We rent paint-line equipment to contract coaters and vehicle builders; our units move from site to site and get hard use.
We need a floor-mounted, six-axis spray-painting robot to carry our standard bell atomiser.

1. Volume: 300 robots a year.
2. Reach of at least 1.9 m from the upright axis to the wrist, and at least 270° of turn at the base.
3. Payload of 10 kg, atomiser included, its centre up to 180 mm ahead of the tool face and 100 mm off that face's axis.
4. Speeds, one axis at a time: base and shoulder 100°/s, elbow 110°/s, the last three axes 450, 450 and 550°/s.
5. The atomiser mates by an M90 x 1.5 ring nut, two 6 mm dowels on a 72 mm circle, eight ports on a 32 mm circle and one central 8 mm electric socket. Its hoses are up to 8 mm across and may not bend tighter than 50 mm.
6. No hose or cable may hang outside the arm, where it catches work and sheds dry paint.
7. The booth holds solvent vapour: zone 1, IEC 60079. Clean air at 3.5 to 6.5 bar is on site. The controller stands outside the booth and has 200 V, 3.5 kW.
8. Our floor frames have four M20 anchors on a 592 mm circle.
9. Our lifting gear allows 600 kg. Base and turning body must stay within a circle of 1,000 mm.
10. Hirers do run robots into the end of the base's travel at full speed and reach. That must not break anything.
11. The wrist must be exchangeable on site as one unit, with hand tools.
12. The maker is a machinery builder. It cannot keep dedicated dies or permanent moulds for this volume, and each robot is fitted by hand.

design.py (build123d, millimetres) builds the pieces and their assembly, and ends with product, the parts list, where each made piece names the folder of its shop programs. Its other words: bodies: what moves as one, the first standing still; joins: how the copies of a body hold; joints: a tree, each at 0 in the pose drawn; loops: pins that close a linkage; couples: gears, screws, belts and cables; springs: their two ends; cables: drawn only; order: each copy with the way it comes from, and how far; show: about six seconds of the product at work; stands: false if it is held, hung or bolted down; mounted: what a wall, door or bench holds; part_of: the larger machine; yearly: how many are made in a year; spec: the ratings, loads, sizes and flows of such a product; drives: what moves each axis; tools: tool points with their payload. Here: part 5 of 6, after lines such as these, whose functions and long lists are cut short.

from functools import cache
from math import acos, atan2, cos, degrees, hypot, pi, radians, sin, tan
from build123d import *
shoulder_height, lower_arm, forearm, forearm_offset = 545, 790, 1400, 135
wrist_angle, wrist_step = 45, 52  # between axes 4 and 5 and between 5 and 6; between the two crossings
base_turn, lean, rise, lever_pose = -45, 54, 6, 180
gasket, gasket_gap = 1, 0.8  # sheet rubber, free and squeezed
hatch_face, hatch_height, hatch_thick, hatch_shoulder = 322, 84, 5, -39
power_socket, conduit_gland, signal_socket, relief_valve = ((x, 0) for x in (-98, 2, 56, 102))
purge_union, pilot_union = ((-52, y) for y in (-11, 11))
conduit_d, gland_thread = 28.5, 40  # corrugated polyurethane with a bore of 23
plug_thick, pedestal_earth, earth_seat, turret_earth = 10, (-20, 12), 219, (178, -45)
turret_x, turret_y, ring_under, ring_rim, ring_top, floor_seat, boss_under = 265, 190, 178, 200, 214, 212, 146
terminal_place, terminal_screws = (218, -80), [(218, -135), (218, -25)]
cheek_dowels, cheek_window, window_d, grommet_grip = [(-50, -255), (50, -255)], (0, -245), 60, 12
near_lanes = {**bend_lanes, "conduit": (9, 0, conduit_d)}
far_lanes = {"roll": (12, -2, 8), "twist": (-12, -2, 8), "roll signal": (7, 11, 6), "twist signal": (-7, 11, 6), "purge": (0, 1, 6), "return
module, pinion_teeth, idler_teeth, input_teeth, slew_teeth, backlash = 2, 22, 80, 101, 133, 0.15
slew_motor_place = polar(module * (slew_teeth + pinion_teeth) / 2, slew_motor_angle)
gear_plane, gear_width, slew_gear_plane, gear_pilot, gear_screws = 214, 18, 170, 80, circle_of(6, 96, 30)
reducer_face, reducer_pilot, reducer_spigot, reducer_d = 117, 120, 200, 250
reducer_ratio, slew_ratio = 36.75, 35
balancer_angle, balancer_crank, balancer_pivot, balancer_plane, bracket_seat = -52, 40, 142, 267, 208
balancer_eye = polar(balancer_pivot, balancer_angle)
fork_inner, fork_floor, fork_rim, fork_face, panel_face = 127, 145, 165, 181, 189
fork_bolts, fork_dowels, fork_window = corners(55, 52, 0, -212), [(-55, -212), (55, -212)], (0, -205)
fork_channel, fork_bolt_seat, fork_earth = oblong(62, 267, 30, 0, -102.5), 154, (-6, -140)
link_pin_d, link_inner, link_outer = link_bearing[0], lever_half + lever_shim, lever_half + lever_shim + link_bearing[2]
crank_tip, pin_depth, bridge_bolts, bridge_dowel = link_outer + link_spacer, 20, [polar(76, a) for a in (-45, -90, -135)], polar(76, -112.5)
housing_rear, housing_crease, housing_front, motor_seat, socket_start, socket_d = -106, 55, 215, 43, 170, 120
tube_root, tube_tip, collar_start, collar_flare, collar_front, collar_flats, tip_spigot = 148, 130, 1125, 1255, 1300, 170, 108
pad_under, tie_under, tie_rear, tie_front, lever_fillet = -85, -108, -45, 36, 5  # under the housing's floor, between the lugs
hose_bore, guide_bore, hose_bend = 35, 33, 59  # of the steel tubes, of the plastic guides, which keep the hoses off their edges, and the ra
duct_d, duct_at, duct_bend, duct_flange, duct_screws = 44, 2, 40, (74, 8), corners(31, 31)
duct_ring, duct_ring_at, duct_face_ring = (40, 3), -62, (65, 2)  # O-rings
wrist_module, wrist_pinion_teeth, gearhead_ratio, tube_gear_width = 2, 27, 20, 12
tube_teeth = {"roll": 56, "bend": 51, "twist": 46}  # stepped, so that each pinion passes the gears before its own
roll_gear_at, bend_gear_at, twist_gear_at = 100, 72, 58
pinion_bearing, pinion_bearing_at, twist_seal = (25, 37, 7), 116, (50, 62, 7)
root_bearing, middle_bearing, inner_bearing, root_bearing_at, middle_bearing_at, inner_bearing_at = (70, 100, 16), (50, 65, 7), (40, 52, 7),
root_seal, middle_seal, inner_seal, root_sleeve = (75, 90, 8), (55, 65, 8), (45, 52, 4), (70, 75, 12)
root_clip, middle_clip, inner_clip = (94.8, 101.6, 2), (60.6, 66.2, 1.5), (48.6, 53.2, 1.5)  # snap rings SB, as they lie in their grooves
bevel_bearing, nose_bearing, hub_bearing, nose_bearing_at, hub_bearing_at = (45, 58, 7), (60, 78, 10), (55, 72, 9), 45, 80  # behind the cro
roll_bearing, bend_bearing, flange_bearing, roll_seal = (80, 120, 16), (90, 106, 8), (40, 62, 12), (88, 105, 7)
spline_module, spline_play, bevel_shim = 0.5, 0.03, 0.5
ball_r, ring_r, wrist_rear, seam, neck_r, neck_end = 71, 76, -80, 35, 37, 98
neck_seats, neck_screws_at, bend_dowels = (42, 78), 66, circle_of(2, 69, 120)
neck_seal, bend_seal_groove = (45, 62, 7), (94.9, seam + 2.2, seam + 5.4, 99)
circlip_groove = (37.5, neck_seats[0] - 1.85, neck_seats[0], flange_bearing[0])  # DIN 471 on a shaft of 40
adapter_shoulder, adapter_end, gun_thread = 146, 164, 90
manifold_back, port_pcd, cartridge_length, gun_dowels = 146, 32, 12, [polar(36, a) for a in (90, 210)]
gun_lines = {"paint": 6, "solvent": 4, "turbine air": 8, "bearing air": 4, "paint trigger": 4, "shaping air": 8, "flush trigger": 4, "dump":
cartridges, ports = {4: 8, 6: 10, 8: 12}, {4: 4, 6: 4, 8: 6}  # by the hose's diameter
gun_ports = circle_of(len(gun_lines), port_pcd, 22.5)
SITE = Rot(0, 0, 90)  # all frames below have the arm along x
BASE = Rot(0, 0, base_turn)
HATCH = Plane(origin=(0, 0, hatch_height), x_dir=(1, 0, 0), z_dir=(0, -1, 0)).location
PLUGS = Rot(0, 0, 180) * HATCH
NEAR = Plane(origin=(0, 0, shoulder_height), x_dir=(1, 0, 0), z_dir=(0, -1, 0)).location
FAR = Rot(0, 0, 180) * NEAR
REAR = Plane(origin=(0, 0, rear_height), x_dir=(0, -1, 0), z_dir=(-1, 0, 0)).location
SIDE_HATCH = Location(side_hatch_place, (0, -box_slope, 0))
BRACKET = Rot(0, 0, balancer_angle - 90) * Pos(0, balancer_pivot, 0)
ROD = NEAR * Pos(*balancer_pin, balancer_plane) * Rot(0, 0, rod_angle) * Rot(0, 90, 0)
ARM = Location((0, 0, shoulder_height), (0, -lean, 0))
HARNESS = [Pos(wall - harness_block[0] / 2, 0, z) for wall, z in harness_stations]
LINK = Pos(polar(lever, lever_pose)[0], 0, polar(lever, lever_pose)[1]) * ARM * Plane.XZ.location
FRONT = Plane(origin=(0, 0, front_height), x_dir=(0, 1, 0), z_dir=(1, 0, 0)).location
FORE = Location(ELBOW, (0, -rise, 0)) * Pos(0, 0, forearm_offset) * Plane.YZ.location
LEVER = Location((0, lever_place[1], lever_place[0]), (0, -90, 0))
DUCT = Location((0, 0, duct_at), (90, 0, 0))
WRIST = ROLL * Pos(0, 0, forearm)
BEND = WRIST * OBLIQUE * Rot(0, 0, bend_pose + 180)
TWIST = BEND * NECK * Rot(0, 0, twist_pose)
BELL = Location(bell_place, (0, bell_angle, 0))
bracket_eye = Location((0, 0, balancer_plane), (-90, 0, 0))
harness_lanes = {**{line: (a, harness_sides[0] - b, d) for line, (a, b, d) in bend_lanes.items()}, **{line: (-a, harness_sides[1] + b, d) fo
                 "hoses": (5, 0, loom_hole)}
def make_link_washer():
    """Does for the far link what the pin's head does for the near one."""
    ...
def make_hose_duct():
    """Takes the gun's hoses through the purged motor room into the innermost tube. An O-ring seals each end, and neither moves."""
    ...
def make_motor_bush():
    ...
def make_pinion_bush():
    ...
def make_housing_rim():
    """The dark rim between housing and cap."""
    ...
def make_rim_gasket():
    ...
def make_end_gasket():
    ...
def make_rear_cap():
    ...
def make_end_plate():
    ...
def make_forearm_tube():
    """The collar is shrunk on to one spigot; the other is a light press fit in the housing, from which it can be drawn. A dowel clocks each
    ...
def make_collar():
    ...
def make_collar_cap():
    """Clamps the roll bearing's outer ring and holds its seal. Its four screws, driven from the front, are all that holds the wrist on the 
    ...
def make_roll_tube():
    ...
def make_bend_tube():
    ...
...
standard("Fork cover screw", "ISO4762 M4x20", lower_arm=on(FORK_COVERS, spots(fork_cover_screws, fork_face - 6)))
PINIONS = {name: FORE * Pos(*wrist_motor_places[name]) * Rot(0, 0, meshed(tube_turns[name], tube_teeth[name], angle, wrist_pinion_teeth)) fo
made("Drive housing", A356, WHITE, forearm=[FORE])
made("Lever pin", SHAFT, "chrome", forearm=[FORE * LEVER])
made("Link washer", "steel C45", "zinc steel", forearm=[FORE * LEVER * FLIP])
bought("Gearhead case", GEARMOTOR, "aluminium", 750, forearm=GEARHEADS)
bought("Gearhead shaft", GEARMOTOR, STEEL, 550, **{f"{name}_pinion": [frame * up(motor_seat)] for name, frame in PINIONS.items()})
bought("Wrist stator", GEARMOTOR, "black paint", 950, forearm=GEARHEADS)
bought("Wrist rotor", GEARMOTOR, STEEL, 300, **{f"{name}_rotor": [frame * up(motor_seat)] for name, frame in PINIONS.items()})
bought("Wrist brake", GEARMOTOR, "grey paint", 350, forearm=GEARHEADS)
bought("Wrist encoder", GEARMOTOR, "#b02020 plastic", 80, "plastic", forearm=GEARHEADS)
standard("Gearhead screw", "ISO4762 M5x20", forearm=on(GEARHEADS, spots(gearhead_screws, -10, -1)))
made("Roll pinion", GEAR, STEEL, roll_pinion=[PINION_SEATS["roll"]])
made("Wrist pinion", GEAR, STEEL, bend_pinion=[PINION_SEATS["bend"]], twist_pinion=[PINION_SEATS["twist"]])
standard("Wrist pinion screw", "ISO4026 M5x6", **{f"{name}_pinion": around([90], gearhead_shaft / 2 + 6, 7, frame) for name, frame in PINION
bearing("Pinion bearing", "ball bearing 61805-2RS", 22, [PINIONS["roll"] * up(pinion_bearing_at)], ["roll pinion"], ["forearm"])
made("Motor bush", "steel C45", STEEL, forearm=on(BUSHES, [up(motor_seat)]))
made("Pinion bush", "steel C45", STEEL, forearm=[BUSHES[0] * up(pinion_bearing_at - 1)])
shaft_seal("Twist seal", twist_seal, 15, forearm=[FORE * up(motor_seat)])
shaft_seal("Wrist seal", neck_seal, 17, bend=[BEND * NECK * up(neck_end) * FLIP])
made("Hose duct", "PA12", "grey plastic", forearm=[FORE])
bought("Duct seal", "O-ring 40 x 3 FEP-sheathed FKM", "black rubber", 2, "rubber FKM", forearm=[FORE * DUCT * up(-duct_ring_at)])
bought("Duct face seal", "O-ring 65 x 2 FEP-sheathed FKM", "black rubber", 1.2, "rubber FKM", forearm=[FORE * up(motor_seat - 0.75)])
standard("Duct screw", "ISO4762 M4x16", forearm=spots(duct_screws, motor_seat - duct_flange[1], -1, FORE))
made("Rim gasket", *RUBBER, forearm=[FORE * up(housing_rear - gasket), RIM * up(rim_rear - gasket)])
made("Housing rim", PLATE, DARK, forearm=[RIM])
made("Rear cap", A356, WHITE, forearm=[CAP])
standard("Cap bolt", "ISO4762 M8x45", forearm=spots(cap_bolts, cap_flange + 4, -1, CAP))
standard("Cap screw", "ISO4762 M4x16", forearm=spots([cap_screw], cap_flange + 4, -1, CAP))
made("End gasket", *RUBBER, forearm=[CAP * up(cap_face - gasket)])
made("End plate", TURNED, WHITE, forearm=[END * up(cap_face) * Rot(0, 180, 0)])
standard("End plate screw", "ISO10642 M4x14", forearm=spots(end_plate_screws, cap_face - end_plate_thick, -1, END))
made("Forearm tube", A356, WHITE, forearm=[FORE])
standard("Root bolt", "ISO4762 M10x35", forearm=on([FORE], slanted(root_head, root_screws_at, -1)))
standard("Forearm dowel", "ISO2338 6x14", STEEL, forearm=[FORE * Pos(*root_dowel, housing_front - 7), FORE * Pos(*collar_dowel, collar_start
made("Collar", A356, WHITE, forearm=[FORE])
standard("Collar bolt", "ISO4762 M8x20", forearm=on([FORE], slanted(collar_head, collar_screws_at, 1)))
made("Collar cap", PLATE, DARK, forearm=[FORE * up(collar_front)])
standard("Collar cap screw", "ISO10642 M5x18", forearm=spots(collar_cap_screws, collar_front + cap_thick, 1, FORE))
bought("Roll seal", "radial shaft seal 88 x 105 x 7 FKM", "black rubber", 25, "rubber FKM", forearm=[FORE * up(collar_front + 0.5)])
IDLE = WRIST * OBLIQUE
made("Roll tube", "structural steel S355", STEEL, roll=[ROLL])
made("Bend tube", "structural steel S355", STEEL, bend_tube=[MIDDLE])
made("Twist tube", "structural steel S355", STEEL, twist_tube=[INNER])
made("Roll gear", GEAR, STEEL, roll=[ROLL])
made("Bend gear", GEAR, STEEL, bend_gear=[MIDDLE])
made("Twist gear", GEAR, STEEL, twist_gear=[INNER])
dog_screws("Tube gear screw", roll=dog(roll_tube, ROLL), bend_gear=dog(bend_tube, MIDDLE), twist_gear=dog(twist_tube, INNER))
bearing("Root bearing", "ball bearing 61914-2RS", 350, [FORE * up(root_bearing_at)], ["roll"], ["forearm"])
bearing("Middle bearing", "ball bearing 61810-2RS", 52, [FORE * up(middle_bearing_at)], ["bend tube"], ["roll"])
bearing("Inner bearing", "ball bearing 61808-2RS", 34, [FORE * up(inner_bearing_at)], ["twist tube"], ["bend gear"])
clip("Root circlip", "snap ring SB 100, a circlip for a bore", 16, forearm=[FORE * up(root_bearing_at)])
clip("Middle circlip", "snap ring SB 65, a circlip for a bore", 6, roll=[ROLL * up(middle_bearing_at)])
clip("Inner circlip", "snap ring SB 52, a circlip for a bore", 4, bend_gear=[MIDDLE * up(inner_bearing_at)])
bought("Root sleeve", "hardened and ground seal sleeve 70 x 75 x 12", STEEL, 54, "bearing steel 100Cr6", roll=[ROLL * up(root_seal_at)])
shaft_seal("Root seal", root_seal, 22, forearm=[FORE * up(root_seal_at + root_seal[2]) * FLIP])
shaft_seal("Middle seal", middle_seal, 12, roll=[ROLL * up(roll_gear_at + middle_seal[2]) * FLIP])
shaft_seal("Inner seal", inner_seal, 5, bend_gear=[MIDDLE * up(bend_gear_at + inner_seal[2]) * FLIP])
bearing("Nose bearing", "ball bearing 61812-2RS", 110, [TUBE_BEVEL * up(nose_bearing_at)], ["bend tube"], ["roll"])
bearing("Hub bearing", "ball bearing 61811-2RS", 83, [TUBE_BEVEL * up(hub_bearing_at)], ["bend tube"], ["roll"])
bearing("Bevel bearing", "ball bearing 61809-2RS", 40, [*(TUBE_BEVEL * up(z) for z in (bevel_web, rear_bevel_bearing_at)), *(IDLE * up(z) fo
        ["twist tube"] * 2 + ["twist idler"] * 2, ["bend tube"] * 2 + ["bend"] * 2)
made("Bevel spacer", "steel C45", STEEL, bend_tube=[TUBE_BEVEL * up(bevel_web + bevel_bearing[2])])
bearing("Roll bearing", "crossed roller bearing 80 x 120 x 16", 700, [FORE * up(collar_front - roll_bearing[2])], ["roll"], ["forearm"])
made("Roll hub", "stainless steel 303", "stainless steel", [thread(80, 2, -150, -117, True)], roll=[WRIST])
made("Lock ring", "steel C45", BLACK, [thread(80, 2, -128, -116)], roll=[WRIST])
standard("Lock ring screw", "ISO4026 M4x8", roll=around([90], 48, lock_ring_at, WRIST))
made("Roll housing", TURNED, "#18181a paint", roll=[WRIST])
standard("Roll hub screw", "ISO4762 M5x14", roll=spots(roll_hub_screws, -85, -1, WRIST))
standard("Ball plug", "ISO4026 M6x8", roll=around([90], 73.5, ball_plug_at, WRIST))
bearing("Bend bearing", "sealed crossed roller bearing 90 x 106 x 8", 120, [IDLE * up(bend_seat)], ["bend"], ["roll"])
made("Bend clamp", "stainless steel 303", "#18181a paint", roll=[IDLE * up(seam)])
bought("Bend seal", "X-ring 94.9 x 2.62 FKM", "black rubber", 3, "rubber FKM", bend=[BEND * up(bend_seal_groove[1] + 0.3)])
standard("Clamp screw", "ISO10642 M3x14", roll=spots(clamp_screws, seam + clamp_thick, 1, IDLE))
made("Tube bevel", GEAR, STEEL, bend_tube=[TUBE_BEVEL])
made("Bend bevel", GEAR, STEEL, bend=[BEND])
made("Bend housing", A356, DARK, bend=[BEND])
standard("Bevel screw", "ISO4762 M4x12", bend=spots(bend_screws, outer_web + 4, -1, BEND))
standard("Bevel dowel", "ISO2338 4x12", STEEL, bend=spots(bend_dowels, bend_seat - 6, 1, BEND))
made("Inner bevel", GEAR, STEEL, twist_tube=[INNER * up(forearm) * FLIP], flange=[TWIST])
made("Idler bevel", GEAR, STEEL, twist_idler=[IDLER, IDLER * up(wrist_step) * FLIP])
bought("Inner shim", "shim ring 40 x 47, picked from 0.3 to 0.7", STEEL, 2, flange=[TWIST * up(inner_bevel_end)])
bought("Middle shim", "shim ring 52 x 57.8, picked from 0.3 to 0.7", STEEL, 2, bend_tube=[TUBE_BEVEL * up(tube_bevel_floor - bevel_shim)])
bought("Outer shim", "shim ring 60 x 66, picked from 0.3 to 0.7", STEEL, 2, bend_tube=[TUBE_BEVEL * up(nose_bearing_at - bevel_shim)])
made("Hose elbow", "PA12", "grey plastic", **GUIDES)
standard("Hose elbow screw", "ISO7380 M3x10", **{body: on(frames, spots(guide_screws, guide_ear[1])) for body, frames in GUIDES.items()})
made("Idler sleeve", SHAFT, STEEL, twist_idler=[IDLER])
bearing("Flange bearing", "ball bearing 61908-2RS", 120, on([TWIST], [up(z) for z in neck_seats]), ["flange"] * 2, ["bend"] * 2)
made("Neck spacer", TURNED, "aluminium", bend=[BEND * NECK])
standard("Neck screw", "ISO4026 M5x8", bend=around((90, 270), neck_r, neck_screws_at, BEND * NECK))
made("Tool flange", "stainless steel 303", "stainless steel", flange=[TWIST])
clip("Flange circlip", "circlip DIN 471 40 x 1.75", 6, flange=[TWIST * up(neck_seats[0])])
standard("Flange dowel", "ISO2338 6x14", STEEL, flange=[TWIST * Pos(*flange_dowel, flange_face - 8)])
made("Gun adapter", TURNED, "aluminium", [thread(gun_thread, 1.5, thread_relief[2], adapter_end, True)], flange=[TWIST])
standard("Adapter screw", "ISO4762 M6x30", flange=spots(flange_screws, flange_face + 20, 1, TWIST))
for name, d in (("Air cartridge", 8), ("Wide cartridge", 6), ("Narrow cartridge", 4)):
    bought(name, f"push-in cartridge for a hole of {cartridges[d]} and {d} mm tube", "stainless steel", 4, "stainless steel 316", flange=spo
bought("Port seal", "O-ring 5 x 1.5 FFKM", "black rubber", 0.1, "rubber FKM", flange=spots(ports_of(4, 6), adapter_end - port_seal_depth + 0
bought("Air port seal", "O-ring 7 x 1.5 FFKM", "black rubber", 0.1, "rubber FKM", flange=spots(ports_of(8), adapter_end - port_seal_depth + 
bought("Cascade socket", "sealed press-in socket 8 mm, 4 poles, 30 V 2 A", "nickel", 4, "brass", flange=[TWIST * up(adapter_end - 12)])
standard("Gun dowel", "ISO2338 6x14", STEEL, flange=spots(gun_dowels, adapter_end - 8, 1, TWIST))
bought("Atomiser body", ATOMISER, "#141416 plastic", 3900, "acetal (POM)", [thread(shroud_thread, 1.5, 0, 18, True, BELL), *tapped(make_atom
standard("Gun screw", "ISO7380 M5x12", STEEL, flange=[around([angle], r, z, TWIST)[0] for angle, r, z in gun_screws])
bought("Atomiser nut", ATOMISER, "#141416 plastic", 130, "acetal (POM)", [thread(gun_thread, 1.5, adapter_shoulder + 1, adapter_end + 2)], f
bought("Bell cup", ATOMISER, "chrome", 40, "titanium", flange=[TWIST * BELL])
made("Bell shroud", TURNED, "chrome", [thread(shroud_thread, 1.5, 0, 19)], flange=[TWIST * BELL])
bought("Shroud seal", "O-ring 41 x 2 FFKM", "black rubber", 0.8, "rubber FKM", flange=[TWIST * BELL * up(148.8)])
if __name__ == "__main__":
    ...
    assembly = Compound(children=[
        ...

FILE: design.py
        *[SITE * place * make_link_washer() for place in AT["Link washer"]],  # Link washer
        *[SITE * place * make_gearhead_case() for place in AT["Gearhead case"]],  # Gearhead case
        *[SITE * place * make_gearhead_shaft() for place in AT["Gearhead shaft"]],  # Gearhead shaft
        *[SITE * place * make_wrist_stator() for place in AT["Wrist stator"]],  # Wrist stator
        *[SITE * place * make_wrist_rotor() for place in AT["Wrist rotor"]],  # Wrist rotor
        *[SITE * place * make_wrist_brake() for place in AT["Wrist brake"]],  # Wrist brake
        *[SITE * place * make_wrist_encoder() for place in AT["Wrist encoder"]],  # Wrist encoder
        *[SITE * place * screw("ISO4762 M5x20") for place in AT["Gearhead screw"]],  # Gearhead screw
        *[SITE * place * make_roll_pinion() for place in AT["Roll pinion"]],  # Roll pinion
        *[SITE * place * make_wrist_pinion() for place in AT["Wrist pinion"]],  # Wrist pinion
        *[SITE * place * screw("ISO4026 M5x6") for place in AT["Wrist pinion screw"]],  # Wrist pinion screw
        *[SITE * place * inner_ring(*pinion_bearing) for place in AT["Pinion bearing inner"]],  # Pinion bearing inner
        *[SITE * place * outer_ring(*pinion_bearing) for place in AT["Pinion bearing outer"]],  # Pinion bearing outer
        *[SITE * place * lip_seal(*neck_seal) for place in AT["Wrist seal"]],  # Wrist seal
        *[SITE * place * make_motor_bush() for place in AT["Motor bush"]],  # Motor bush
        *[SITE * place * make_pinion_bush() for place in AT["Pinion bush"]],  # Pinion bush
        *[SITE * place * lip_seal(*twist_seal) for place in AT["Twist seal"]],  # Twist seal
        *[SITE * place * make_hose_duct() for place in AT["Hose duct"]],  # Hose duct
        *[SITE * place * o_ring(*duct_ring) for place in AT["Duct seal"]],  # Duct seal
        *[SITE * place * o_ring(*duct_face_ring) for place in AT["Duct face seal"]],  # Duct face seal
        *[SITE * place * screw("ISO4762 M4x16") for place in AT["Duct screw"]],  # Duct screw
        *[SITE * place * make_rim_gasket() for place in AT["Rim gasket"]],  # Rim gasket
        *[SITE * place * make_housing_rim() for place in AT["Housing rim"]],  # Housing rim
        *[SITE * place * make_rear_cap() for place in AT["Rear cap"]],  # Rear cap
        *[SITE * place * screw("ISO4762 M8x45") for place in AT["Cap bolt"]],  # Cap bolt
        *[SITE * place * screw("ISO4762 M4x16") for place in AT["Cap screw"]],  # Cap screw
        *[SITE * place * make_end_gasket() for place in AT["End gasket"]],  # End gasket
        *[SITE * place * make_end_plate() for place in AT["End plate"]],  # End plate
        *[SITE * place * screw("ISO10642 M4x14") for place in AT["End plate screw"]],  # End plate screw
        *[SITE * place * make_forearm_tube() for place in AT["Forearm tube"]],  # Forearm tube
        *[SITE * place * screw("ISO4762 M10x35") for place in AT["Root bolt"]],  # Root bolt
        *[SITE * place * dowel(6, 14) for place in AT["Forearm dowel"]],  # Forearm dowel
        *[SITE * place * make_collar() for place in AT["Collar"]],  # Collar
        *[SITE * place * screw("ISO4762 M8x20") for place in AT["Collar bolt"]],  # Collar bolt
        *[SITE * place * make_collar_cap() for place in AT["Collar cap"]],  # Collar cap
        *[SITE * place * screw("ISO10642 M5x18") for place in AT["Collar cap screw"]],  # Collar cap screw
        *[SITE * place * lip_seal(*roll_seal) for place in AT["Roll seal"]],  # Roll seal
        *[SITE * place * make_roll_tube() for place in AT["Roll tube"]],  # Roll tube
        *[SITE * place * make_bend_tube() for place in AT["Bend tube"]],  # Bend tube
        *[SITE * place * make_twist_tube() for place in AT["Twist tube"]],  # Twist tube
        *[SITE * place * make_roll_gear() for place in AT["Roll gear"]],  # Roll gear
        *[SITE * place * make_bend_gear() for place in AT["Bend gear"]],  # Bend gear
        *[SITE * place * make_twist_gear() for place in AT["Twist gear"]],  # Twist gear
        *[SITE * place * dog_screw() for place in AT["Tube gear screw"]],  # Tube gear screw
        *[SITE * place * inner_ring(*root_bearing) for place in AT["Root bearing inner"]],  # Root bearing inner
        *[SITE * place * outer_ring(*root_bearing) for place in AT["Root bearing outer"]],  # Root bearing outer
        *[SITE * place * inner_ring(*middle_bearing) for place in AT["Middle bearing inner"]],  # Middle bearing inner
        *[SITE * place * outer_ring(*middle_bearing) for place in AT["Middle bearing outer"]],  # Middle bearing outer
        *[SITE * place * inner_ring(*inner_bearing) for place in AT["Inner bearing inner"]],  # Inner bearing inner
        *[SITE * place * outer_ring(*inner_bearing) for place in AT["Inner bearing outer"]],  # Inner bearing outer
        *[SITE * place * snap_ring(*root_clip) for place in AT["Root circlip"]],  # Root circlip
        *[SITE * place * snap_ring(*middle_clip) for place in AT["Middle circlip"]],  # Middle circlip
        *[SITE * place * snap_ring(*inner_clip) for place in AT["Inner circlip"]],  # Inner circlip
        *[SITE * place * plain_ring(*root_sleeve) for place in AT["Root sleeve"]],  # Root sleeve
        *[SITE * place * lip_seal(*root_seal) for place in AT["Root seal"]],  # Root seal
        *[SITE * place * lip_seal(*middle_seal) for place in AT["Middle seal"]],  # Middle seal
        *[SITE * place * lip_seal(*inner_seal) for place in AT["Inner seal"]],  # Inner seal
        *[SITE * place * inner_ring(*nose_bearing) for place in AT["Nose bearing inner"]],  # Nose bearing inner
        *[SITE * place * outer_ring(*nose_bearing) for place in AT["Nose bearing outer"]],  # Nose bearing outer
        *[SITE * place * inner_ring(*hub_bearing) for place in AT["Hub bearing inner"]],  # Hub bearing inner
        *[SITE * place * outer_ring(*hub_bearing) for place in AT["Hub bearing outer"]],  # Hub bearing outer
        *[SITE * place * inner_ring(*bevel_bearing) for place in AT["Bevel bearing inner"]],  # Bevel bearing inner
        *[SITE * place * outer_ring(*bevel_bearing) for place in AT["Bevel bearing outer"]],  # Bevel bearing outer
        *[SITE * place * make_bevel_spacer() for place in AT["Bevel spacer"]],  # Bevel spacer
        *[SITE * place * inner_ring(*roll_bearing) for place in AT["Roll bearing inner"]],  # Roll bearing inner
        *[SITE * place * outer_ring(*roll_bearing) for place in AT["Roll bearing outer"]],  # Roll bearing outer
        *[SITE * place * make_roll_hub() for place in AT["Roll hub"]],  # Roll hub
        *[SITE * place * make_lock_ring() for place in AT["Lock ring"]],  # Lock ring
        *[SITE * place * screw("ISO4026 M4x8") for place in AT["Lock ring screw"]],  # Lock ring screw
        *[SITE * place * make_roll_housing() for place in AT["Roll housing"]],  # Roll housing
        *[SITE * place * screw("ISO4762 M5x14") for place in AT["Roll hub screw"]],  # Roll hub screw
        *[SITE * place * screw("ISO4026 M6x8") for place in AT["Ball plug"]],  # Ball plug
        *[SITE * place * inner_ring(*bend_bearing) for place in AT["Bend bearing inner"]],  # Bend bearing inner
        *[SITE * place * outer_ring(*bend_bearing) for place in AT["Bend bearing outer"]],  # Bend bearing outer
        *[SITE * place * make_bend_clamp() for place in AT["Bend clamp"]],  # Bend clamp
        *[SITE * place * plain_ring(bend_seal_groove[0], bend_seal_groove[0] + 2 * 2.62, 2.62) for place in AT["Bend seal"]],  # Bend seal
        *[SITE * place * screw("ISO10642 M3x14") for place in AT["Clamp screw"]],  # Clamp screw
        *[SITE * place * make_tube_bevel() for place in AT["Tube bevel"]],  # Tube bevel
        *[SITE * place * make_bend_bevel() for place in AT["Bend bevel"]],  # Bend bevel
        *[SITE * place * make_bend_housing() for place in AT["Bend housing"]],  # Bend housing
        *[SITE * place * screw("ISO4762 M4x12") for place in AT["Bevel screw"]],  # Bevel screw
        *[SITE * place * dowel(4, 12) for place in AT["Bevel dowel"]],  # Bevel dowel
        *[SITE * place * make_inner_bevel() for place in AT["Inner bevel"]],  # Inner bevel
        *[SITE * place * make_idler_bevel() for place in AT["Idler bevel"]],  # Idler bevel
        *[SITE * place * plain_ring(40.05, 47, bevel_shim) for place in AT["Inner shim"]],  # Inner shim
        *[SITE * place * plain_ring(52, 57.8, bevel_shim) for place in AT["Middle shim"]],  # Middle shim
        *[SITE * place * plain_ring(60.05, 66, bevel_shim) for place in AT["Outer shim"]],  # Outer shim
        *[SITE * place * make_hose_elbow() for place in AT["Hose elbow"]],  # Hose elbow
        *[SITE * place * screw("ISO7380 M3x10") for place in AT["Hose elbow screw"]],  # Hose elbow screw
        *[SITE * place * make_idler_sleeve() for place in AT["Idler sleeve"]],  # Idler sleeve
        *[SITE * place * inner_ring(*flange_bearing) for place in AT["Flange bearing inner"]],  # Flange bearing inner
        *[SITE * place * outer_ring(*flange_bearing) for place in AT["Flange bearing outer"]],  # Flange bearing outer
        *[SITE * place * make_neck_spacer() for place in AT["Neck spacer"]],  # Neck spacer
        *[SITE * place * screw("ISO4026 M5x8") for place in AT["Neck screw"]],  # Neck screw
        *[SITE * place * make_tool_flange() for place in AT["Tool flange"]],  # Tool flange
        *[SITE * place * snap_ring(circlip_groove[0], 48, 1.75) for place in AT["Flange circlip"]],  # Flange circlip
        *[SITE * place * dowel(6, 14) for place in AT["Flange dowel"]],  # Flange dowel
        *[SITE * place * make_gun_adapter() for place in AT["Gun adapter"]],  # Gun adapter
        *[SITE * place * screw("ISO4762 M6x30") for place in AT["Adapter screw"]],  # Adapter screw
        *[SITE * place * plain_ring(8, cartridges[8], cartridge_length) for place in AT["Air cartridge"]],  # Air cartridge
        *[SITE * place * plain_ring(6, cartridges[6], cartridge_length) for place in AT["Wide cartridge"]],  # Wide cartridge
        *[SITE * place * plain_ring(4, cartridges[4], cartridge_length) for place in AT["Narrow cartridge"]],  # Narrow cartridge
        *[SITE * place * o_ring(5, 1.5) for place in AT["Port seal"]],  # Port seal
        *[SITE * place * o_ring(7, 1.5) for place in AT["Air port seal"]],  # Air port seal

        *[SITE * place * dowel(8, 12) for place in AT["Cascade socket"]],  # Cascade socket
        *[SITE * place * dowel(6, 14) for place in AT["Gun dowel"]],  # Gun dowel
        *[SITE * place * make_atomiser_body() for place in AT["Atomiser body"]],  # Atomiser body
        *[SITE * place * screw("ISO7380 M5x12") for place in AT["Gun screw"]],  # Gun screw
        *[SITE * place * make_atomiser_nut() for place in AT["Atomiser nut"]],  # Atomiser nut
        *[SITE * place * make_bell_cup() for place in AT["Bell cup"]],  # Bell cup
        *[SITE * place * make_bell_shroud() for place in AT["Bell shroud"]],  # Bell shroud
        *[SITE * place * o_ring(41, 2) for place in AT["Shroud seal"]],  # Shroud seal
    ])


# ================================================================ the product
def place_in(frame, *point):
    return tuple((frame * Pos(*point or (0, 0, 0))).position)


def xyz(frame, *point):
    return [round(v, 4) for v in place_in(SITE * frame, *point)]


def axis_of(frame, way=1):
    return [round(way * v, 7) for v in Plane(SITE * frame).z_dir]


def named(piece, half=None):
    """All copies of a piece, or the near (0) or far (1) half of them."""
    names = [f"{piece}-{k + 1}" for k in range(len(AT[piece]))]
    return names if half is None else names[half * len(names) // 2:(half + 1) * len(names) // 2]


def some(piece, first, last):
    return named(piece)[first - 1:last]


def put(names, frame=None, travel=0, way=1):
    """One step, along the frame's z axis."""
    names = [names] if isinstance(names, str) else names
    return {"put": names, **({"from": axis_of(frame, way), "travel": travel} if frame else {})}


def put_by(names, *moves):
    """One step, by moves (frame, distance along its z axis) from the place outward."""
    return {"put": names, "path": [[far * v for v in axis_of(frame)] for frame, far in moves]}


def drive_in(names, travel):
    """Steps for screws, pins and washers, each from along its own axis."""
    steps = {}
    for name in named(names) if isinstance(names, str) else names:
        piece, _, number = name.rpartition("-")
        frame = AT[piece][int(number) - 1]
        steps.setdefault(tuple(round(v, 3) + 0 for v in axis_of(frame)), put([], frame, travel))["put"].append(name)
    return list(steps.values())


def rings(piece, k):
    return [f"{piece} inner-{k}", f"{piece} outer-{k}"]


def group(name, *steps):
    return {"group": name, "steps": list(steps)}


def hinge(name, carrier, frame, limits=None, moves=None, way=1):
    return {"name": name, "type": "hinge", "on": carrier, "moves": moves or name, "at": xyz(frame), "axis": axis_of(frame, way), **({"range": limits} if limits else {})}


def couple(follows, drive, ratio, follower, driver, **more):
    return {"follows": follows, "drive": drive, "ratio": ratio, "between": [follower, driver], **more}


def pressed(piece, k, shaft, seat):
    return [[f"{piece} inner-{k}", shaft, "press"], [f"{piece} outer-{k}", seat, "press"]]


def cable(d, finish, *runs, bend=0):
    """A cable through corners (body, frame, point, ...), each rounded to 'bend' or to just over three diameters."""
    stops = [(body, Vector(*xyz(frame, *point))) for body, frame, *points in runs for point in points]
    through = []
    for k, (body, here) in enumerate(stops):
        u, v = ((stops[min(j + 1, len(stops) - 1)][1] - stops[max(j, 0)][1]) for j in (k - 1, k))
        u, v = (u if u.length else v).normalized(), (v if v.length else u).normalized()
        back = max((bend or 3.03 * d) * tan(radians(u.get_angle(v) / 2)), 4)
        ends = [(here - u * back, u), (here + v * back, v)] if u.get_angle(v) > 0.1 else [(here, u)]
        through += [[body, [round(c, 2) for c in p], [round(c, 4) for c in way]] for p, way in ends]
    return {"d": d, "finish": finish, "through": through}


WORLD, INLET, inlet_end = Location(), BASE * PLUGS, hatch_face + gasket_gap - 3.5


def up_axis_one(lane, floor):
    return [("base", INLET, (lane[0], floor, lane[1]), (lane[0], 30, lane[1])), ("turret", INLET, (lane[0], 140, lane[1]))]


def through_slew(inlet, lane, low, aside=0):
    """From the connector plate, under the deck, past the heads of the reducer's screws and up the hollow of axis 1."""
    (x, y), floor = inlet, low - hatch_height
    return [("base", INLET, (x, y, inlet_end), (x, y, 280), (x, floor, 232), (x, floor, 180), (lane[0] + aside, floor, 110)), *up_axis_one(lane, floor)]


def above(lane, z):
    return (*place_in(INLET, lane[0], 0, lane[1])[:2], z)


def to_board(y, z):
    return [(-281, y, z), (-281, -60, z)]


def over_motor(y, z):
    """From the board, over the shoulder motor's encoder."""
    return [*to_board(y, z)[::-1], (-250, y, z), (-210, y, 360), (-80, y, 360)]


def to_shoulder(line):
    """Through a cheek's grommet, up its duct and into the hollow shoulder."""
    a, b, _ = {**near_lanes, **far_lanes}[line]
    return "turret", SIDES[line in far_lanes], (a, cheek_window[1] + b, 150), (a, cheek_window[1] + b, 346 + b), (a, b * 0.8, 346 + b), (a, b * 0.8, 276)


def through_clamps(line):
    """From the shoulder axis to the front wall, by the sector that neither the crank's bridge nor the links reach, and through both clamps."""
    x, y, _ = harness_lanes[line]
    return [place_in(HARNESS[0], x, y, -45), place_in(HARNESS[0], x, y, 25), place_in(HARNESS[1], x - 8, y, -135), place_in(HARNESS[1], x - 8, y, -75),
            place_in(HARNESS[1], x, y, -25), place_in(HARNESS[1], x, y, 25)]


def up_the_arm(line):
    """On along the lower arm, and through the fork's grommet."""
    side, (a, b, _), y = int(line in far_lanes), {**near_lanes, **far_lanes}[line], harness_lanes[line][1]
    n, out = (-a, 1) if side else (a, -1)
    return [to_shoulder(line), ("lower arm", ARM, (n, out * 100, b * 0.8), (n, out * max(abs(y), 30), b * 0.8), *through_clamps(line), (n + 12, out * (66 + b), 535)),
            ("lower arm", FORKS[side], (a, fork_window[1] + b, 66 + b), (a, fork_window[1] + b, fork_run))]


def through_elbow(line, pin):
    """Along the fork plate's channel and through the hollow elbow pin."""
    out, (c, e) = 1 if line in far_lanes else -1, pin
    return [*up_the_arm(line), ("lower arm", FORE, *((out * x, e - forearm_offset, c) for x in (fork_run, 130))), ("forearm", FORE, (out * 112, e - forearm_offset, c))]


def to_wrist_motor(line, pin, x, *on_to):
    """From the elbow pin up through the lug."""
    return [*through_elbow(line, pin), ("forearm", FORE, (x, pin[1] - forearm_offset, pin[0]), *on_to)]


def gun_line(d, finish, port, end):
    """One of the loose lines from the gun adapter back to the conduit's mouth. It keeps its place in the bundle, which lies round the cascade's lead."""
    lane = Vector(*port) * ((bundle_d - d) / port_pcd)
    through = cable(d, finish, ("flange", TWIST, (*port, end), (*port, manifold_back - 8), (lane.X, lane.Y, 92), (lane.X, lane.Y, 80)), bend=hose_bend)["through"]
    aside, before = Vector(*xyz(TWIST, lane.X, lane.Y, 0)) - Vector(*xyz(TWIST)), Vector(*axis_of(TWIST, -1))
    for body, at, way in bundle:
        way = Vector(*way)
        aside, before = aside - (before + way) * (aside.dot(way) / (1 + before.dot(way))), way
        through.append([body, [round(c, 2) for c in Vector(*at) + aside], list(way)])
    return {"d": d, "finish": finish, "through": through}


strip_top, purge_return, fork_run, bundle_d = ring_top + 40, (-205, 0, 425), 170, 21
slew_plug, near_plug, far_plug = ([place_in(motor, *p) for p in motor_plugs] for motor in MOTORS)
conduit_lane, conduit_side = (2, -14.5), near_lanes["conduit"][0]
conduit_mouth = conduit_side, -120, 346
hose_at = duct_at - 4.7  # the bundle lies toward the rear of the duct's bore, and so has room for its wider bend
bundle = cable(bundle_d, None, ("bend", TWIST, (0, 0, 45), (0, 0, 0)), ("roll", WRIST, (0, 0, 0)),
               ("forearm", FORE, (0, 0, forearm - 400), (0, 0, 80), (0, 0, hose_at), (0, tie_under - 25, hose_at)),
               ("lower arm", ARM, (10, 0, 620), *through_clamps("hoses")[::-1], (6, 0, 0), (6, -100, 0)),
               ("turret", NEAR, (conduit_side, 0, 276), (conduit_side, 0, 346), conduit_mouth), bend=hose_bend)["through"]


def from_strip(plug, z, x=terminal_place[0]):
    return [(x, terminal_place[1] + strip_plugs[plug], height) for height in (strip_top, z)]


def inlet_pole(dx, dy):
    return power_socket[0] + dx, power_socket[1] + dy


# Supply, from the controller beyond the booth wall (3.5 kVA, with the mains fuses; its stop buttons and the purge outlet's contacts open the motors' contactor and drop the brakes):
#   200 V three-phase from six servo amplifiers, which limit the current: 11 A (33 A for a second) for each main motor on 1.5 mm2, 2.5 A (8 A) for each wrist motor on 0.75 mm2:
#     power socket, two orange trunks of 10 cores, distribution block, one plugged orange lead of 4 cores to each motor
#   earth: from the power socket to a screw in the pedestal, by the trunks to a screw in the turret, on to one in the lower arm, and by each motor's lead to its frame, so also to the forearm
#   24 V 3 A, fused on the board, for the brakes (0.5 A a main motor, 0.3 A a wrist motor), 5 V 1 A and the data lines for six absolute encoders, which also report the thermal protectors:
#     signal socket, green trunk, brake board, one plugged green lead of 7 cores to each motor
#   all of these stay dead until the purge has ended. Only the outlet's pressure and flow contacts are live before: Ex ia, 8 V 3 mA from two NAMUR isolating barriers in the controller,
#     by a blue lead of their own that plugs into the relief valve outside the robot. The encoders' back-up cell gives 3.6 V and, behind its resistor, 8 mA at most, too little to ignite
#   purge air: union, purge unit, blue hose to the drive housing, wide blue hose back to the far end of the tub, past its motors, down axis 1 and out by the relief valve.
#     The solenoid stands in the controller, outside the booth, and opens the unit's bypass by pilot air through the second union.
#     60 l/min, proved by the flow contact, change the air five times in 6 minutes, with the forearm 20 mbar over the tub; then the bypass shuts, and the regulator keeps all 10 mbar over the booth.
#     Gear cheeks and lower arm hold nothing electric but whole leads
#   paint, solvent, dump, three airs, two triggers and the cascade's lead (24 V 0.8 A, with its feedback and the turbine's speed) come from the booth's paint station without a joint.
#     They cross pedestal and tub in the corrugated conduit, which turns with axis 1 in its swivelling gland, and where they are left undrawn, simplified. From the right cheek on they lie loose,
#     and fill a fifth of the wrist's bore. Conduit and hose duct are open to the booth at both ends, so that no leak reaches the electrics.
#     The lines twist over 1.6 m, and the controller keeps the sum of axes 4, 5 and 6 within 540 degrees either way
cables = [
    cable(14, "orange rubber", *through_slew(inlet_pole(-7, -3), (-19.5, -3), 20), ("turret", WORLD, above((-19.5, -3), 335), *from_strip(3, 335)[::-1])),
    cable(11, "orange rubber", *through_slew(inlet_pole(8, -3), (-18, 10.5), 33, -42), ("turret", WORLD, above((-18, 10.5), 352), *from_strip(4, 352)[::-1])),
    cable(3, "#9cc020 rubber", ("base", INLET, (*inlet_pole(0, 10), inlet_end), (*inlet_pole(0, 10), 285), (-50, 20, 250), (pedestal_earth[0] - 7, pedestal_earth[1], 240),
                                (pedestal_earth[0] - 7, pedestal_earth[1], earth_seat + 1))),
    cable(3, "#9cc020 rubber", ("turret", WORLD, *from_strip(7, 275, 206), (turret_earth[0] + 5, turret_earth[1], 275), (turret_earth[0] + 5, turret_earth[1], floor_seat + 2))),
    cable(4, "#9cc020 rubber", ("turret", WORLD, *((turret_earth[0] - 5, turret_earth[1], z) for z in (floor_seat + 2, 250)), (-7, -70, 250), (-7, -110, 287)), *up_the_arm("earth"),
          ("lower arm", FORKS[0], *((fork_earth[0], fork_earth[1] - 5, z) for z in (fork_run, fork_floor + 2)))),
    cable(11, "green rubber", *through_slew(signal_socket, (22, 2), 14), ("turret", WORLD, above((22, 2), 330), (-100, -6, 394), *to_board(-6, 394))),
    cable(5, "#4aa0e0 rubber", ("base", PLUG_FACE * Pos(*relief_valve), (12.3, 0, 28), (48, 0, 28), (48, 0, 90))),
    cable(9, "orange rubber", ("turret", WORLD, *from_strip(7, 366), (-20, -36, 366), (-110, -36, 396), (-180, -20, 412), (*slew_plug[0][:2], 412), slew_plug[0])),
    cable(9, "orange rubber", ("turret", WORLD, *from_strip(5, near_plug[1][2]), (60, -36, near_plug[1][2]), (near_plug[1][0], -36, near_plug[1][2]), near_plug[1])),
    cable(9, "orange rubber", ("turret", WORLD, *from_strip(6, far_plug[1][2]), (far_plug[1][0], -10, far_plug[1][2]), far_plug[1])),
    cable(6, "green rubber", ("turret", WORLD, slew_plug[1], (*slew_plug[1][:2], 370), *to_board(90, 370))),
    cable(6, "green rubber", ("turret", WORLD, near_plug[0], (near_plug[0][0], -20, near_plug[0][2]), (near_plug[0][0], -16, 382), *to_board(-16, 382))),
    cable(6, "green rubber", ("turret", WORLD, far_plug[0], (far_plug[0][0], 20, far_plug[0][2]), (-50, 6, 350), (-110, 0, 406), *to_board(0, 406))),
    cable(8, "orange rubber", ("turret", WORLD, *from_strip(0, 286), (30, 20, 286)), *to_wrist_motor("roll", (-10, -1), 70, (79, -42, -10), (79, -42, -47))),
    cable(8, "orange rubber", ("turret", WORLD, *from_strip(1, 312), (40, 50, 312)), *to_wrist_motor("twist", (10, -1), 72, (72, -54, 20), (34, -14, 20), (22, 24, 14), (5, 33, -8), (5, 33, -47))),
    cable(8, "orange rubber", ("turret", WORLD, *from_strip(2, 322), (-13, -80, 322)), *to_wrist_motor("bend", (-6, -4), -72, (-74, -42, -6), (-74, -42, -47))),
    cable(6, "green rubber", ("turret", WORLD, *over_motor(17, 340), (-7, 90, 311)), *to_wrist_motor("roll signal", (-6, 9), 82, (86, -42, -6), (88, -42, -47))),
    cable(6, "green rubber", ("turret", WORLD, *over_motor(10, 326), (-50, 12, 350), (7, 90, 311)),
          *to_wrist_motor("twist signal", (6, 9), 82, (82, -50, 6), (34, -14, 6), (-2, 30, 1), (-4, 33, -20), (-4, 33, -47))),
    cable(6, "green rubber", ("turret", WORLD, *over_motor(3, 312), (-22, -90, 295)), *to_wrist_motor("bend signal", (4, 6), -82, (-83, -42, 4), (-83, -42, -47))),
    cable(conduit_d, "black plastic", ("base", INLET, (*conduit_gland, 420), (*conduit_gland, 282), (conduit_gland[0], -63.5, 228)), *up_axis_one(conduit_lane, -63.5)[:1],
          ("turret", WORLD, above(conduit_lane, 190), above(conduit_lane, 300)), ("turret", NEAR, (conduit_side, cheek_window[1], 150), (conduit_side, cheek_window[1], 346), conduit_mouth)),
    *(gun_line(d, "white plastic" if name in ("paint", "solvent", "dump") else "blue plastic", port, manifold_back + 10) for (name, d), port in zip(gun_lines.items(), gun_ports)),

    gun_line(4, "grey rubber", (0, 0), adapter_end - 12),
    cable(6, "blue plastic", ("base", INLET, (*purge_union, inlet_end), (*purge_union, 280), (-52, -74.5, 245), (-52, -74.5, -130), (8, -62, -205), (8, -62, -242))),
    cable(6, "blue plastic", ("base", INLET, (*pilot_union, inlet_end), (*pilot_union, 280), (-64, -74.5, 240), (-64, -74.5, -145), (-18, -62, -205), (-18, -62, -242))),
    cable(6, "blue plastic", ("base", INLET, (26, -62, -242), (26, -62, -205), (21, -70, -150)), *up_axis_one((21, -9), -70), ("turret", WORLD, above((21, -9), 240), (-28, 30, 280), (0, 70, 301)),
          *to_wrist_motor("purge", (0, 1), 78, (76, -52, 0), (41, -28, -3), (41, 110, -5))),
    cable(10, "blue plastic", ("turret", WORLD, purge_return, (-130, 12, 420), (-60, 20, 362), (0, 70, 287)), *to_wrist_motor("return", (0, -10), 62, (62, -46, -14))),
]


HANDS, BACKWARD = ("Right", "Left"), ARM * Rot(0, -90, 0)
CARTRIDGES = named("Air cartridge") + named("Wide cartridge") + named("Narrow cartridge")


def motor_group(k):
    return group(f"motor {k}", put([f"Motor {p}-{k}" for p in ("stator", "rotor", "brake", "encoder")]), put(f"Motor pinion-{k}", ROTORS[k - 1], 40), *drive_in([f"Pinion screw-{k}"], 15))


def reducer(k):
    return [f"Reducer {p}-{k}" for p in ("case", "output", "input")]


def cheek_steps(side):
    k, frame = side + 1, SIDES[side]
    return [put(f"Gear cheek-{k}"), put(reducer(k), frame, 60, -1), *drive_in(named("Case screw", side), 40), motor_group(k + 1), put(f"@motor {k + 1}", frame, 70, -1),
            *drive_in(some("Motor screw", 4 * k + 1, 4 * k + 4), 35), put(f"Idler stud-{k}", frame, 60, -1), put(f"{HANDS[side]} grommet-1", frame, 20),
            *drive_in(named("Blanking plug") * side, 20)]


def gear_steps(side):
    k = side + 1
    return [*drive_in(named("Output bolt", side), 140), put(f"Input gear-{k}", SIDES[side], 110), *drive_in(some("Gear screw", 6 * k + 1, 6 * k + 6), 35)]


def idler_steps(side):
    """The idler, then the gear room's lid."""
    k, frame = side + 1, SIDES[side]
    return [put(f"Idler spacer-{k}", frame, 110), group(f"idler {k}", put(f"Idler gear-{k}"), put(rings("Idler bearing", k), frame, 20, -1)), put(f"@idler {k}", frame, 110),
            put(f"Wide washer-{k}", frame, 90), put(f"Washer screw-{k}", frame, 100), put(f"Gear gasket-{k}", frame, 80),
            group(f"lid {k}", put(f"Gear lid-{k}"), put([f"{p}-{k + 1}" for p in ("Gear room seal", "Grease nipple", "Grease plug")], frame, 15)), put(f"@lid {k}", frame, 90),
            *drive_in(named("Gear lid screw", side), 90)]


def cover_steps(side):
    k, frame = side + 1, SIDES[side]
    return [put(f"Cheek gasket-{k}", frame, 20), put(f"Side cover-{k}", frame, 40), *drive_in(named("Cover washer", side), 40),
            *drive_in(named("Cover bolt", side) + named("Arch screw", side), 60), put(f"Hatch gasket-{k}", frame * SIDE_HATCH, 10),
            put(f"Side hatch-{k}", frame * SIDE_HATCH, 20), *drive_in(named("Hatch screw", side), 25)]


def guard_steps(k, frame, travel):
    return [group(f"guard {k}", put(f"Guard tube-{k}"), put(f"Guard seal-{k}", frame, 165)), put(f"@guard {k}", frame, travel), *drive_in(named("Guard screw", k - 1), 180)]


def saddle_group(end, first, last, *more):
    return group(f"{end} saddle", put(f"{end} saddle-1"), *more, put(f"{end} tape-1", WORLD, 10, -1), put(some("Saddle spacer", first, last), WORLD, 10, -1))


def tube_steps(tube, bearing_name, *more):
    """A drive tube goes in from the root with its bearing on."""
    return [group(f"{tube} tube", put(f"{tube} tube-1"), *more, put(rings(f"{bearing_name} bearing", 1), FORE, 80, -1)), put(f"@{tube} tube", FORE, 1350, -1),
            put(f"{bearing_name} circlip-1", FORE, 60, -1)]


def gearmotor_steps(k, pinion, *more):
    parts = ("Gearhead case", "Gearhead shaft", "Wrist stator", "Wrist rotor", "Wrist brake", "Wrist encoder")
    return [group(f"gear motor {k}", put([f"{p}-{k}" for p in parts]), put(pinion, FORE, 40), *drive_in([f"Wrist pinion screw-{k}"], 15), *more), put(f"@gear motor {k}", FORE, 250, -1),
            *drive_in(some("Gearhead screw", 4 * k - 3, 4 * k), 30)]


order = [
    group("pedestal", put("Pedestal-1"), *guard_steps(1, WORLD, 170), put([f"Slew reducer {p}-1" for p in ("hub", "case", "input")], WORLD, 170), *drive_in("Slew hub screw", 60),
          # Trunks, conduit and hoses are laid under the deck here, with their ends out of the windows and the guard tube, and the purge unit is connected before the sole goes on.
          group("sole", put("Sole plate-1"), put("Purge unit-1", WORLD, 20), *drive_in("Purge screw", 25)), put("@sole", WORLD, 110, -1), *drive_in("Sole screw", 25)),
    put("@pedestal"), *drive_in("Anchor washer", 150), *drive_in("Anchor bolt", 210), put("Slew seal-1", WORLD, 70),
    *drive_in("Stop dowel", 25), group("stop", put("Stop block-1"), put(named("Stop buffer"), WORLD, 25)), put("@stop", WORLD, 30), *drive_in("Stop screw", 35),
    put("Slew gear-1", WORLD, 60), *drive_in(some("Gear screw", 1, 6), 35),
    group("turret", put("Turret body-1"), put("Wear sleeve-1", WORLD, 45, -1)), put("@turret", WORLD, 90), put(["Gear room seal-1", "Grease nipple-1", "Grease plug-1"], WORLD, 180),
    *drive_in("Slew case screw", 90), motor_group(1), put("@motor 1", WORLD, 300), *drive_in(some("Motor screw", 1, 4), 35),
    put("Terminal strip-1", WORLD, 180), *drive_in("Terminal screw", 50), *drive_in("Board post", 15), put("Brake board-1", REAR, 20), *drive_in("Board screw", 15),
    *drive_in(["Earth lug-2"], 20), *drive_in(["Earth screw-2"], 30), *drive_in("Cheek dowel", 30),
    saddle_group("Rear", 1, 4, *drive_in("Lap nut", 10), *drive_in("Lap gasket", 10)), put("@Rear saddle", WORLD, 80), saddle_group("Front", 5, 12), put("@Front saddle", WORLD, 80),
    *drive_in(named("Saddle screw") + named("Lap screw"), 25),
    group("right cheek", *cheek_steps(0),
          group("foot", put("Arm foot-1"), put(rings("Crank bearing", 1), NEAR, 130),
                # The web is pressed in while an anvil still reaches the bearing's inner ring through the sleeve's seat.
                group("web", put("Crank web-1"), put("Bridge dowel-1", FAR, 25)), put("@web", FAR, 290),
                *drive_in("Sleeve dowel", 95), group("sleeve", put("Shoulder sleeve-1"), *drive_in("Balancer dowel", 20)), put("@sleeve", NEAR, 100), *drive_in("Sleeve screw", 160),
                put("Drum seal-1", NEAR, 20), put("Drum seal-2", FAR, 20)), put("@foot", FAR, 90), *gear_steps(0), *idler_steps(0),
          group("balancer crank", put("Balancer crank-1"), put("Balancer pin-1", NEAR, 30, -1)), put("@balancer crank", NEAR, 70), *drive_in("Balancer screw", 80),
          group("balancer", put("Balancer wall-1"),
                group("seat", put("Spring seat-1"), put("Rod bush-1", ROD, 25, -1), put("Rod bush-2", ROD, 25), *drive_in("Trunnion bush", 15)),
                put("@seat", NEAR * BRACKET * bracket_eye, 40), *drive_in("Trunnion pin", 55),
                group("rod", put("Balancer rod-1"), group("eye", put(["Rod end-1", "Rod end ball-1"]), put("Lock nut-1", ROD, 30)), put("@eye", ROD, 30, -1)), put("@rod", ROD, 170, -1),
                # The lock pin goes into the rod, and a press holds the springs down while their plate is screwed on; the pin comes out once the rod end is on the upright arm's crank.
                put("Inner spring-1", ROD, 140), put("Balancer spring-1", ROD, 140), put("Spring plate-1", ROD, 20), *drive_in("Spring screw", 40)),
          put("@balancer", NEAR, 120), *drive_in("Wall screw", 35), *drive_in("Rod end washer", 50), *drive_in("Rod end screw", 60)),
    put("@right cheek", NEAR, 420), *drive_in(named("Cheek bolt", 0), 140),
    group("links", put("Crank pin-1"), *(step for k, frame in enumerate(SIDES, 1) for step in (
        group(f"link {k}", put(f"Elbow link-{k}"), put(rings("Link bearing", 2 * k - 1), frame, 30, -1), put(rings("Link bearing", 2 * k), frame, 30, -1)),
        put(f"@link {k}", frame, 55), put(f"Link spacer-{k}", frame, 30)))),
    put_by(["@links"], (FAR, pin_depth + 1), (ARM, 140), (NEAR, pin_depth + 1), (ARM, 180)),
    group("crank", put("Elbow crank-1"), put(rings("Foot bearing", 1), FAR, 30), *guard_steps(2, FAR, 20)), put("@crank", FAR, 240), *drive_in("Bridge bolt", 240),
    *drive_in("Bearing washer", 80), *drive_in("Bearing screw", 90),
    group("left cheek", *cheek_steps(1)), put("@left cheek", FAR, 230), *drive_in(named("Cheek bolt", 1), 140), *gear_steps(1), *idler_steps(1),
    put("Rear gasket-1", REAR, 30), put("Rear frame-1", REAR, 40), *drive_in("Rear washer", 20), *drive_in("Rear bolt", 60),
    # Leads and hoses are drawn through the shoulder here and laid in the slit blocks, which go into the arm with them.
    put_by(["Harness block-1"], (BACKWARD, 38), (ARM, 150)), put("Harness bar-1", ARM, 150), *drive_in(named("Harness screw", 0), 70),
    group("head", put("Arm head-1"), put_by(["Harness block-2"], (BACKWARD, 18), (ARM, -120)), put("Harness bar-2", ARM, 120, -1), *drive_in(named("Harness screw", 1), 70)),
    *drive_in("Arm dowel", 25), put("@head", ARM, 580), *drive_in("Arm bolt", 45), *drive_in("Fork dowel", 25),
    put("Fork plate-1", FORKS[0], 20), put("Fork plate-2", FORKS[1], 20), *drive_in("Fork bolt", 60), *drive_in(["Fork grommet-1", "Left grommet-2"], 45),
    group("forearm",
          group("tubes", put("Forearm tube-1"), put("Forearm dowel-1", FORE, 60, -1), put("Forearm dowel-2", FORE, 50), put("Collar-1", FORE, 50), *drive_in("Collar bolt", 40),
                put("Root seal-1", FORE, 40, -1), *tube_steps("Roll", "Root", put("Root sleeve-1", FORE, 90, -1)), put("Roll gear-1", FORE, 70, -1), *drive_in(["Tube gear screw-1"], 15),
                *tube_steps("Bend", "Middle"), put("Middle seal-1", FORE, 30, -1), put("Bend gear-1", FORE, 40, -1), *drive_in(["Tube gear screw-2"], 30),
                *tube_steps("Twist", "Inner"), put("Inner seal-1", FORE, 40, -1), put("Twist gear-1", FORE, 45, -1), *drive_in(["Tube gear screw-3"], 15)),
          put("Drive housing-1"), *(step for k, fork in enumerate(FORKS, 1) for step in (put(rings("Elbow bearing", k), fork, 35), put(f"Elbow seal-{k}", fork, 15))),
          put("Pinion bush-1", FORE, 240, -1), put("@tubes", FORE, 195), *drive_in("Root bolt", 60), put(["Twist seal-1", "Grease nipple-4", *named("Motor bush")], FORE, 170, -1),
          *drive_in(["Grease plug-4"], 20), group("duct", put("Hose duct-1"), put("Duct seal-1", FORE * DUCT, 50), put("Duct face seal-1", FORE, 10)),
          put_by(["@duct"], (FORE * DUCT, -62), (FORE, -160)), *drive_in("Duct screw", 30),
          # Each motor's bushes are turned until its pair has 0.06 of backlash at the tightest place.
          *gearmotor_steps(1, "Roll pinion-1", put(rings("Pinion bearing", 1), FORE, 15)), *gearmotor_steps(2, "Wrist pinion-1"), *gearmotor_steps(3, "Wrist pinion-2")),
    put("@forearm", FORE * Rot(-90, 0, 0), 140), *drive_in("Elbow shim", 40),
    put("Elbow pin-1", FORKS[0], 80), put("Elbow pin-2", FORKS[1], 80), *drive_in("Elbow pin screw", 40),
    put(named("Lever shim"), REAR, 60), put("Lever pin-1", FORE * LEVER, 100), *drive_in("Link washer", 15), *drive_in(["Washer screw-3"], 30),
    group("wrist", put("Roll hub-1"),
          group("tube bevels", put("Tube bevel-1"), put("Outer shim-1", FORE, 50, -1), put(rings("Nose bearing", 1), FORE, 50, -1), put(rings("Hub bearing", 1), FORE, 15, -1), put("Middle shim-1", FORE, 30),
                group("twist bevel", put("Inner bevel-1"), put(rings("Bevel bearing", 1), FORE, 30, -1), put("Bevel spacer-1", FORE, 25, -1), put(rings("Bevel bearing", 2), FORE, 15, -1)),
                put("@twist bevel", FORE, 30)), put("@tube bevels", FORE, 50),
          group("roll housing", put("Roll housing-1"), put("Hose elbow-1", IDLE, 70), *drive_in(named("Hose elbow screw", 0), 50), *drive_in("Ball plug", 15)),
          put("@roll housing", FORE, 90), *drive_in("Roll hub screw", 25),
          group("cap", put("Collar cap-1"), put("Roll seal-1", FORE, 15)), put("@cap", FORE, 70, -1), put(rings("Roll bearing", 1), FORE, 60, -1), put("Lock ring-1", FORE, 45, -1),
          *drive_in("Lock ring screw", 15),
          group("bend housing", put("Bend housing-1"), put("Hose elbow-2", BEND, 60, -1), *drive_in(named("Hose elbow screw", 1), 40),
                group("flange", put("Tool flange-1"), put("Wrist seal-1", TWIST, 100, -1), put(rings("Flange bearing", 2), TWIST, 100, -1), put("Neck spacer-1", TWIST, 90, -1),
                      put(rings("Flange bearing", 1), TWIST, 55, -1), put("Flange circlip-1", TWIST, 35, -1), put("Inner shim-1", TWIST, 30, -1), put("Inner bevel-2", TWIST, 30, -1)),
                put("@flange", TWIST, 100), *drive_in("Neck screw", 15),
                put("Bend seal-1", BEND, 20, -1), put("Bend clamp-1", BEND, 20, -1), put(rings("Bend bearing", 1), BEND, 15, -1),
                group("twist idler", put("Bend bevel-1"), group("lower bevel", put("Idler bevel-1"), put(rings("Bevel bearing", 3), BEND, 15), put("Idler sleeve-1", BEND, 15)),
                      put("@lower bevel", BEND, 30, -1), group("upper bevel", put("Idler bevel-2"), put(rings("Bevel bearing", 4), BEND, 15, -1)), put("@upper bevel", BEND, 20)),
                put(named("Bevel dowel"), BEND, 12, -1), put("@twist idler", BEND, 30, -1), *drive_in("Bevel screw", 25)),
          put("@bend housing", BEND, 40), *drive_in("Clamp screw", 14)),
    # The whole wrist slides on to the three splines, and comes off the same way, best with the forearm plumb.
    put("@wrist", FORE, 100), *drive_in("Collar cap screw", 25),
    # Leads and hoses are drawn on to the forearm and plugged here, the tub's through its two windows; then the plates and covers go on, each by itself.
    *drive_in(["Earth lug-1", "Earth lug-3"], 120), *drive_in(["Earth screw-1", "Earth screw-3"], 130),
    group("plugs", put("Connector plate-1"), *drive_in(["Power socket-1", "Signal socket-1", "Conduit gland-1", *named("Hose union"), "Relief valve-1"], 20)),
    *drive_in(["Plate gasket-1", "Connector gasket-1", "Front gasket-1"], 10), put("@plugs", INLET, 30), put("Pedestal hatch-1", BASE * HATCH, 20), put("Front lid-1", FRONT, 20),
    *drive_in(named("Plate screw") + named("Connector screw") + named("Front screw"), 30),
    put("Lid gasket-1", REAR, 10), put("Rear lid-1", REAR, 20), *drive_in("Lid screw", 20), *cover_steps(0), *cover_steps(1),
    put("Rim gasket-1", FORE, 70, -1), put("Housing rim-1", FORE, 70, -1), put("Rim gasket-2", FORE, 50, -1), put("Rear cap-1", FORE, 60, -1), *drive_in(named("Cap bolt") + named("Cap screw"), 50),
    put("End gasket-1", FORE, 10, -1), put("End plate-1", FORE, 15, -1), *drive_in("End plate screw", 20),
    *drive_in("Fork gasket", 10), put("Right fork cover-1", FORKS[0], 20), put("Left fork cover-1", FORKS[1], 20), *drive_in(named("Fork cover bolt") + named("Fork cover screw"), 35),
    group("manifold", put("Gun adapter-1"), put(CARTRIDGES, TWIST, 50, -1), put(["Cascade socket-1", *named("Gun dowel"), *named("Port seal"), *named("Air port seal")], TWIST, 20)),
    *drive_in("Flange dowel", 20), put("@manifold", TWIST, 20), *drive_in("Adapter screw", 65), put(["Atomiser body-1", "Atomiser nut-1"], TWIST, 30), *drive_in("Gun screw", 20),
    put("Shroud seal-1", TWIST * BELL, 25), put("Bell shroud-1", TWIST * BELL, 175), put("Bell cup-1", TWIST * BELL, 30),
]

joints = [
    hinge("slew", "base", up(110), [base_turn - 150, base_turn + 150], "turret"),
    hinge("shoulder", "turret", NEAR, [lean - 80, lean + 100], "lower arm", -1),
    hinge("elbow", "lower arm", FORKS[0], [-7, 115], "forearm"),  # against the lower arm; against the turret the forearm swings further
    hinge("roll", "forearm", FORE * up(collar_front - 8), [-360, 360]),
    hinge("bend", "roll", IDLE * up(seam - 4), [-360, 360]),
    hinge("twist", "bend", TWIST * up(neck_screws_at), [-360, 360], "flange"),
    hinge("crank", "turret", FAR * up(reducer_face)), hinge("link", "crank", LINK * up(link_outer - 10)), hinge("left link", "crank", LINK * up(10 - link_outer)),
    hinge("spring seat", "turret", NEAR * Pos(*balancer_eye, balancer_plane)),
    {**hinge("balancer rod", "spring seat", SWIVEL), "type": "slide"},
    hinge("slew input", "turret", up(130)), hinge("slew rotor", "turret", Pos(*slew_motor_place, floor_seat)),
    *(hinge(f"{name} {stage}", "turret", frame, way=way) for name, side, way in (("shoulder", 0, -1), ("elbow", 1, 1))
      for stage, frame in (("input", TRAIN[side] * up(turret_y)), ("idler", IDLERS[side] * up(gear_plane + 7)), ("rotor", ROTORS[side + 1]))),
    hinge("bend tube", "roll", WRIST * up(-nose_bearing_at - 5)), hinge("twist idler", "bend", IDLE * up(wrist_step / 2)), hinge("twist tube", "bend tube", WRIST * up(-bevel_web - 4)),
    hinge("bend gear", "forearm", FORE * up(inner_bearing_at + 4)), hinge("twist gear", "forearm", FORE * up(twist_gear_at)),
    *(hinge(f"{name} {stage}", "forearm", frame * up(z)) for name, frame in PINIONS.items() for stage, z in (("pinion", motor_seat), ("rotor", -70))),
]

couples = [
    couple("slew input", "slew", slew_ratio, "Slew reducer input-1", "Slew reducer hub-1", unit=True),
    couple("slew rotor", "slew input", -slew_teeth / pinion_teeth, "Motor pinion-1", "Slew gear-1"),
    *(link for k, name, output in ((1, "shoulder", "shoulder"), (2, "elbow", "crank")) for link in (
        couple(f"{name} input", output, -reducer_ratio, f"Reducer input-{k}", f"Reducer output-{k}", unit=True),
        couple(f"{name} idler", f"{name} input", -input_teeth / idler_teeth, f"Idler gear-{k}", f"Input gear-{k}"),
        couple(f"{name} rotor", f"{name} idler", -idler_teeth / pinion_teeth, f"Motor pinion-{k + 1}", f"Idler gear-{k}"))),
    couple("bend tube", "bend", 1, "Tube bevel-1", "Bend bevel-1"),
    couple("twist idler", "twist", 1, "Idler bevel-2", "Inner bevel-2"),
    couple("twist tube", "twist idler", 1, "Inner bevel-1", "Idler bevel-1"),
    *(link for k, name, tube, pinion in ((1, "roll", "roll", "Roll pinion-1"), (2, "bend", "bend gear", "Wrist pinion-1"), (3, "twist", "twist gear", "Wrist pinion-2")) for link in (
        couple(f"{name} pinion", tube, -tube_teeth[name] / wrist_pinion_teeth, pinion, f"{name.title()} gear-1"),
        couple(f"{name} rotor", f"{name} pinion", gearhead_ratio, f"Wrist rotor-{k}", f"Gearhead shaft-{k}", unit=True))),
]
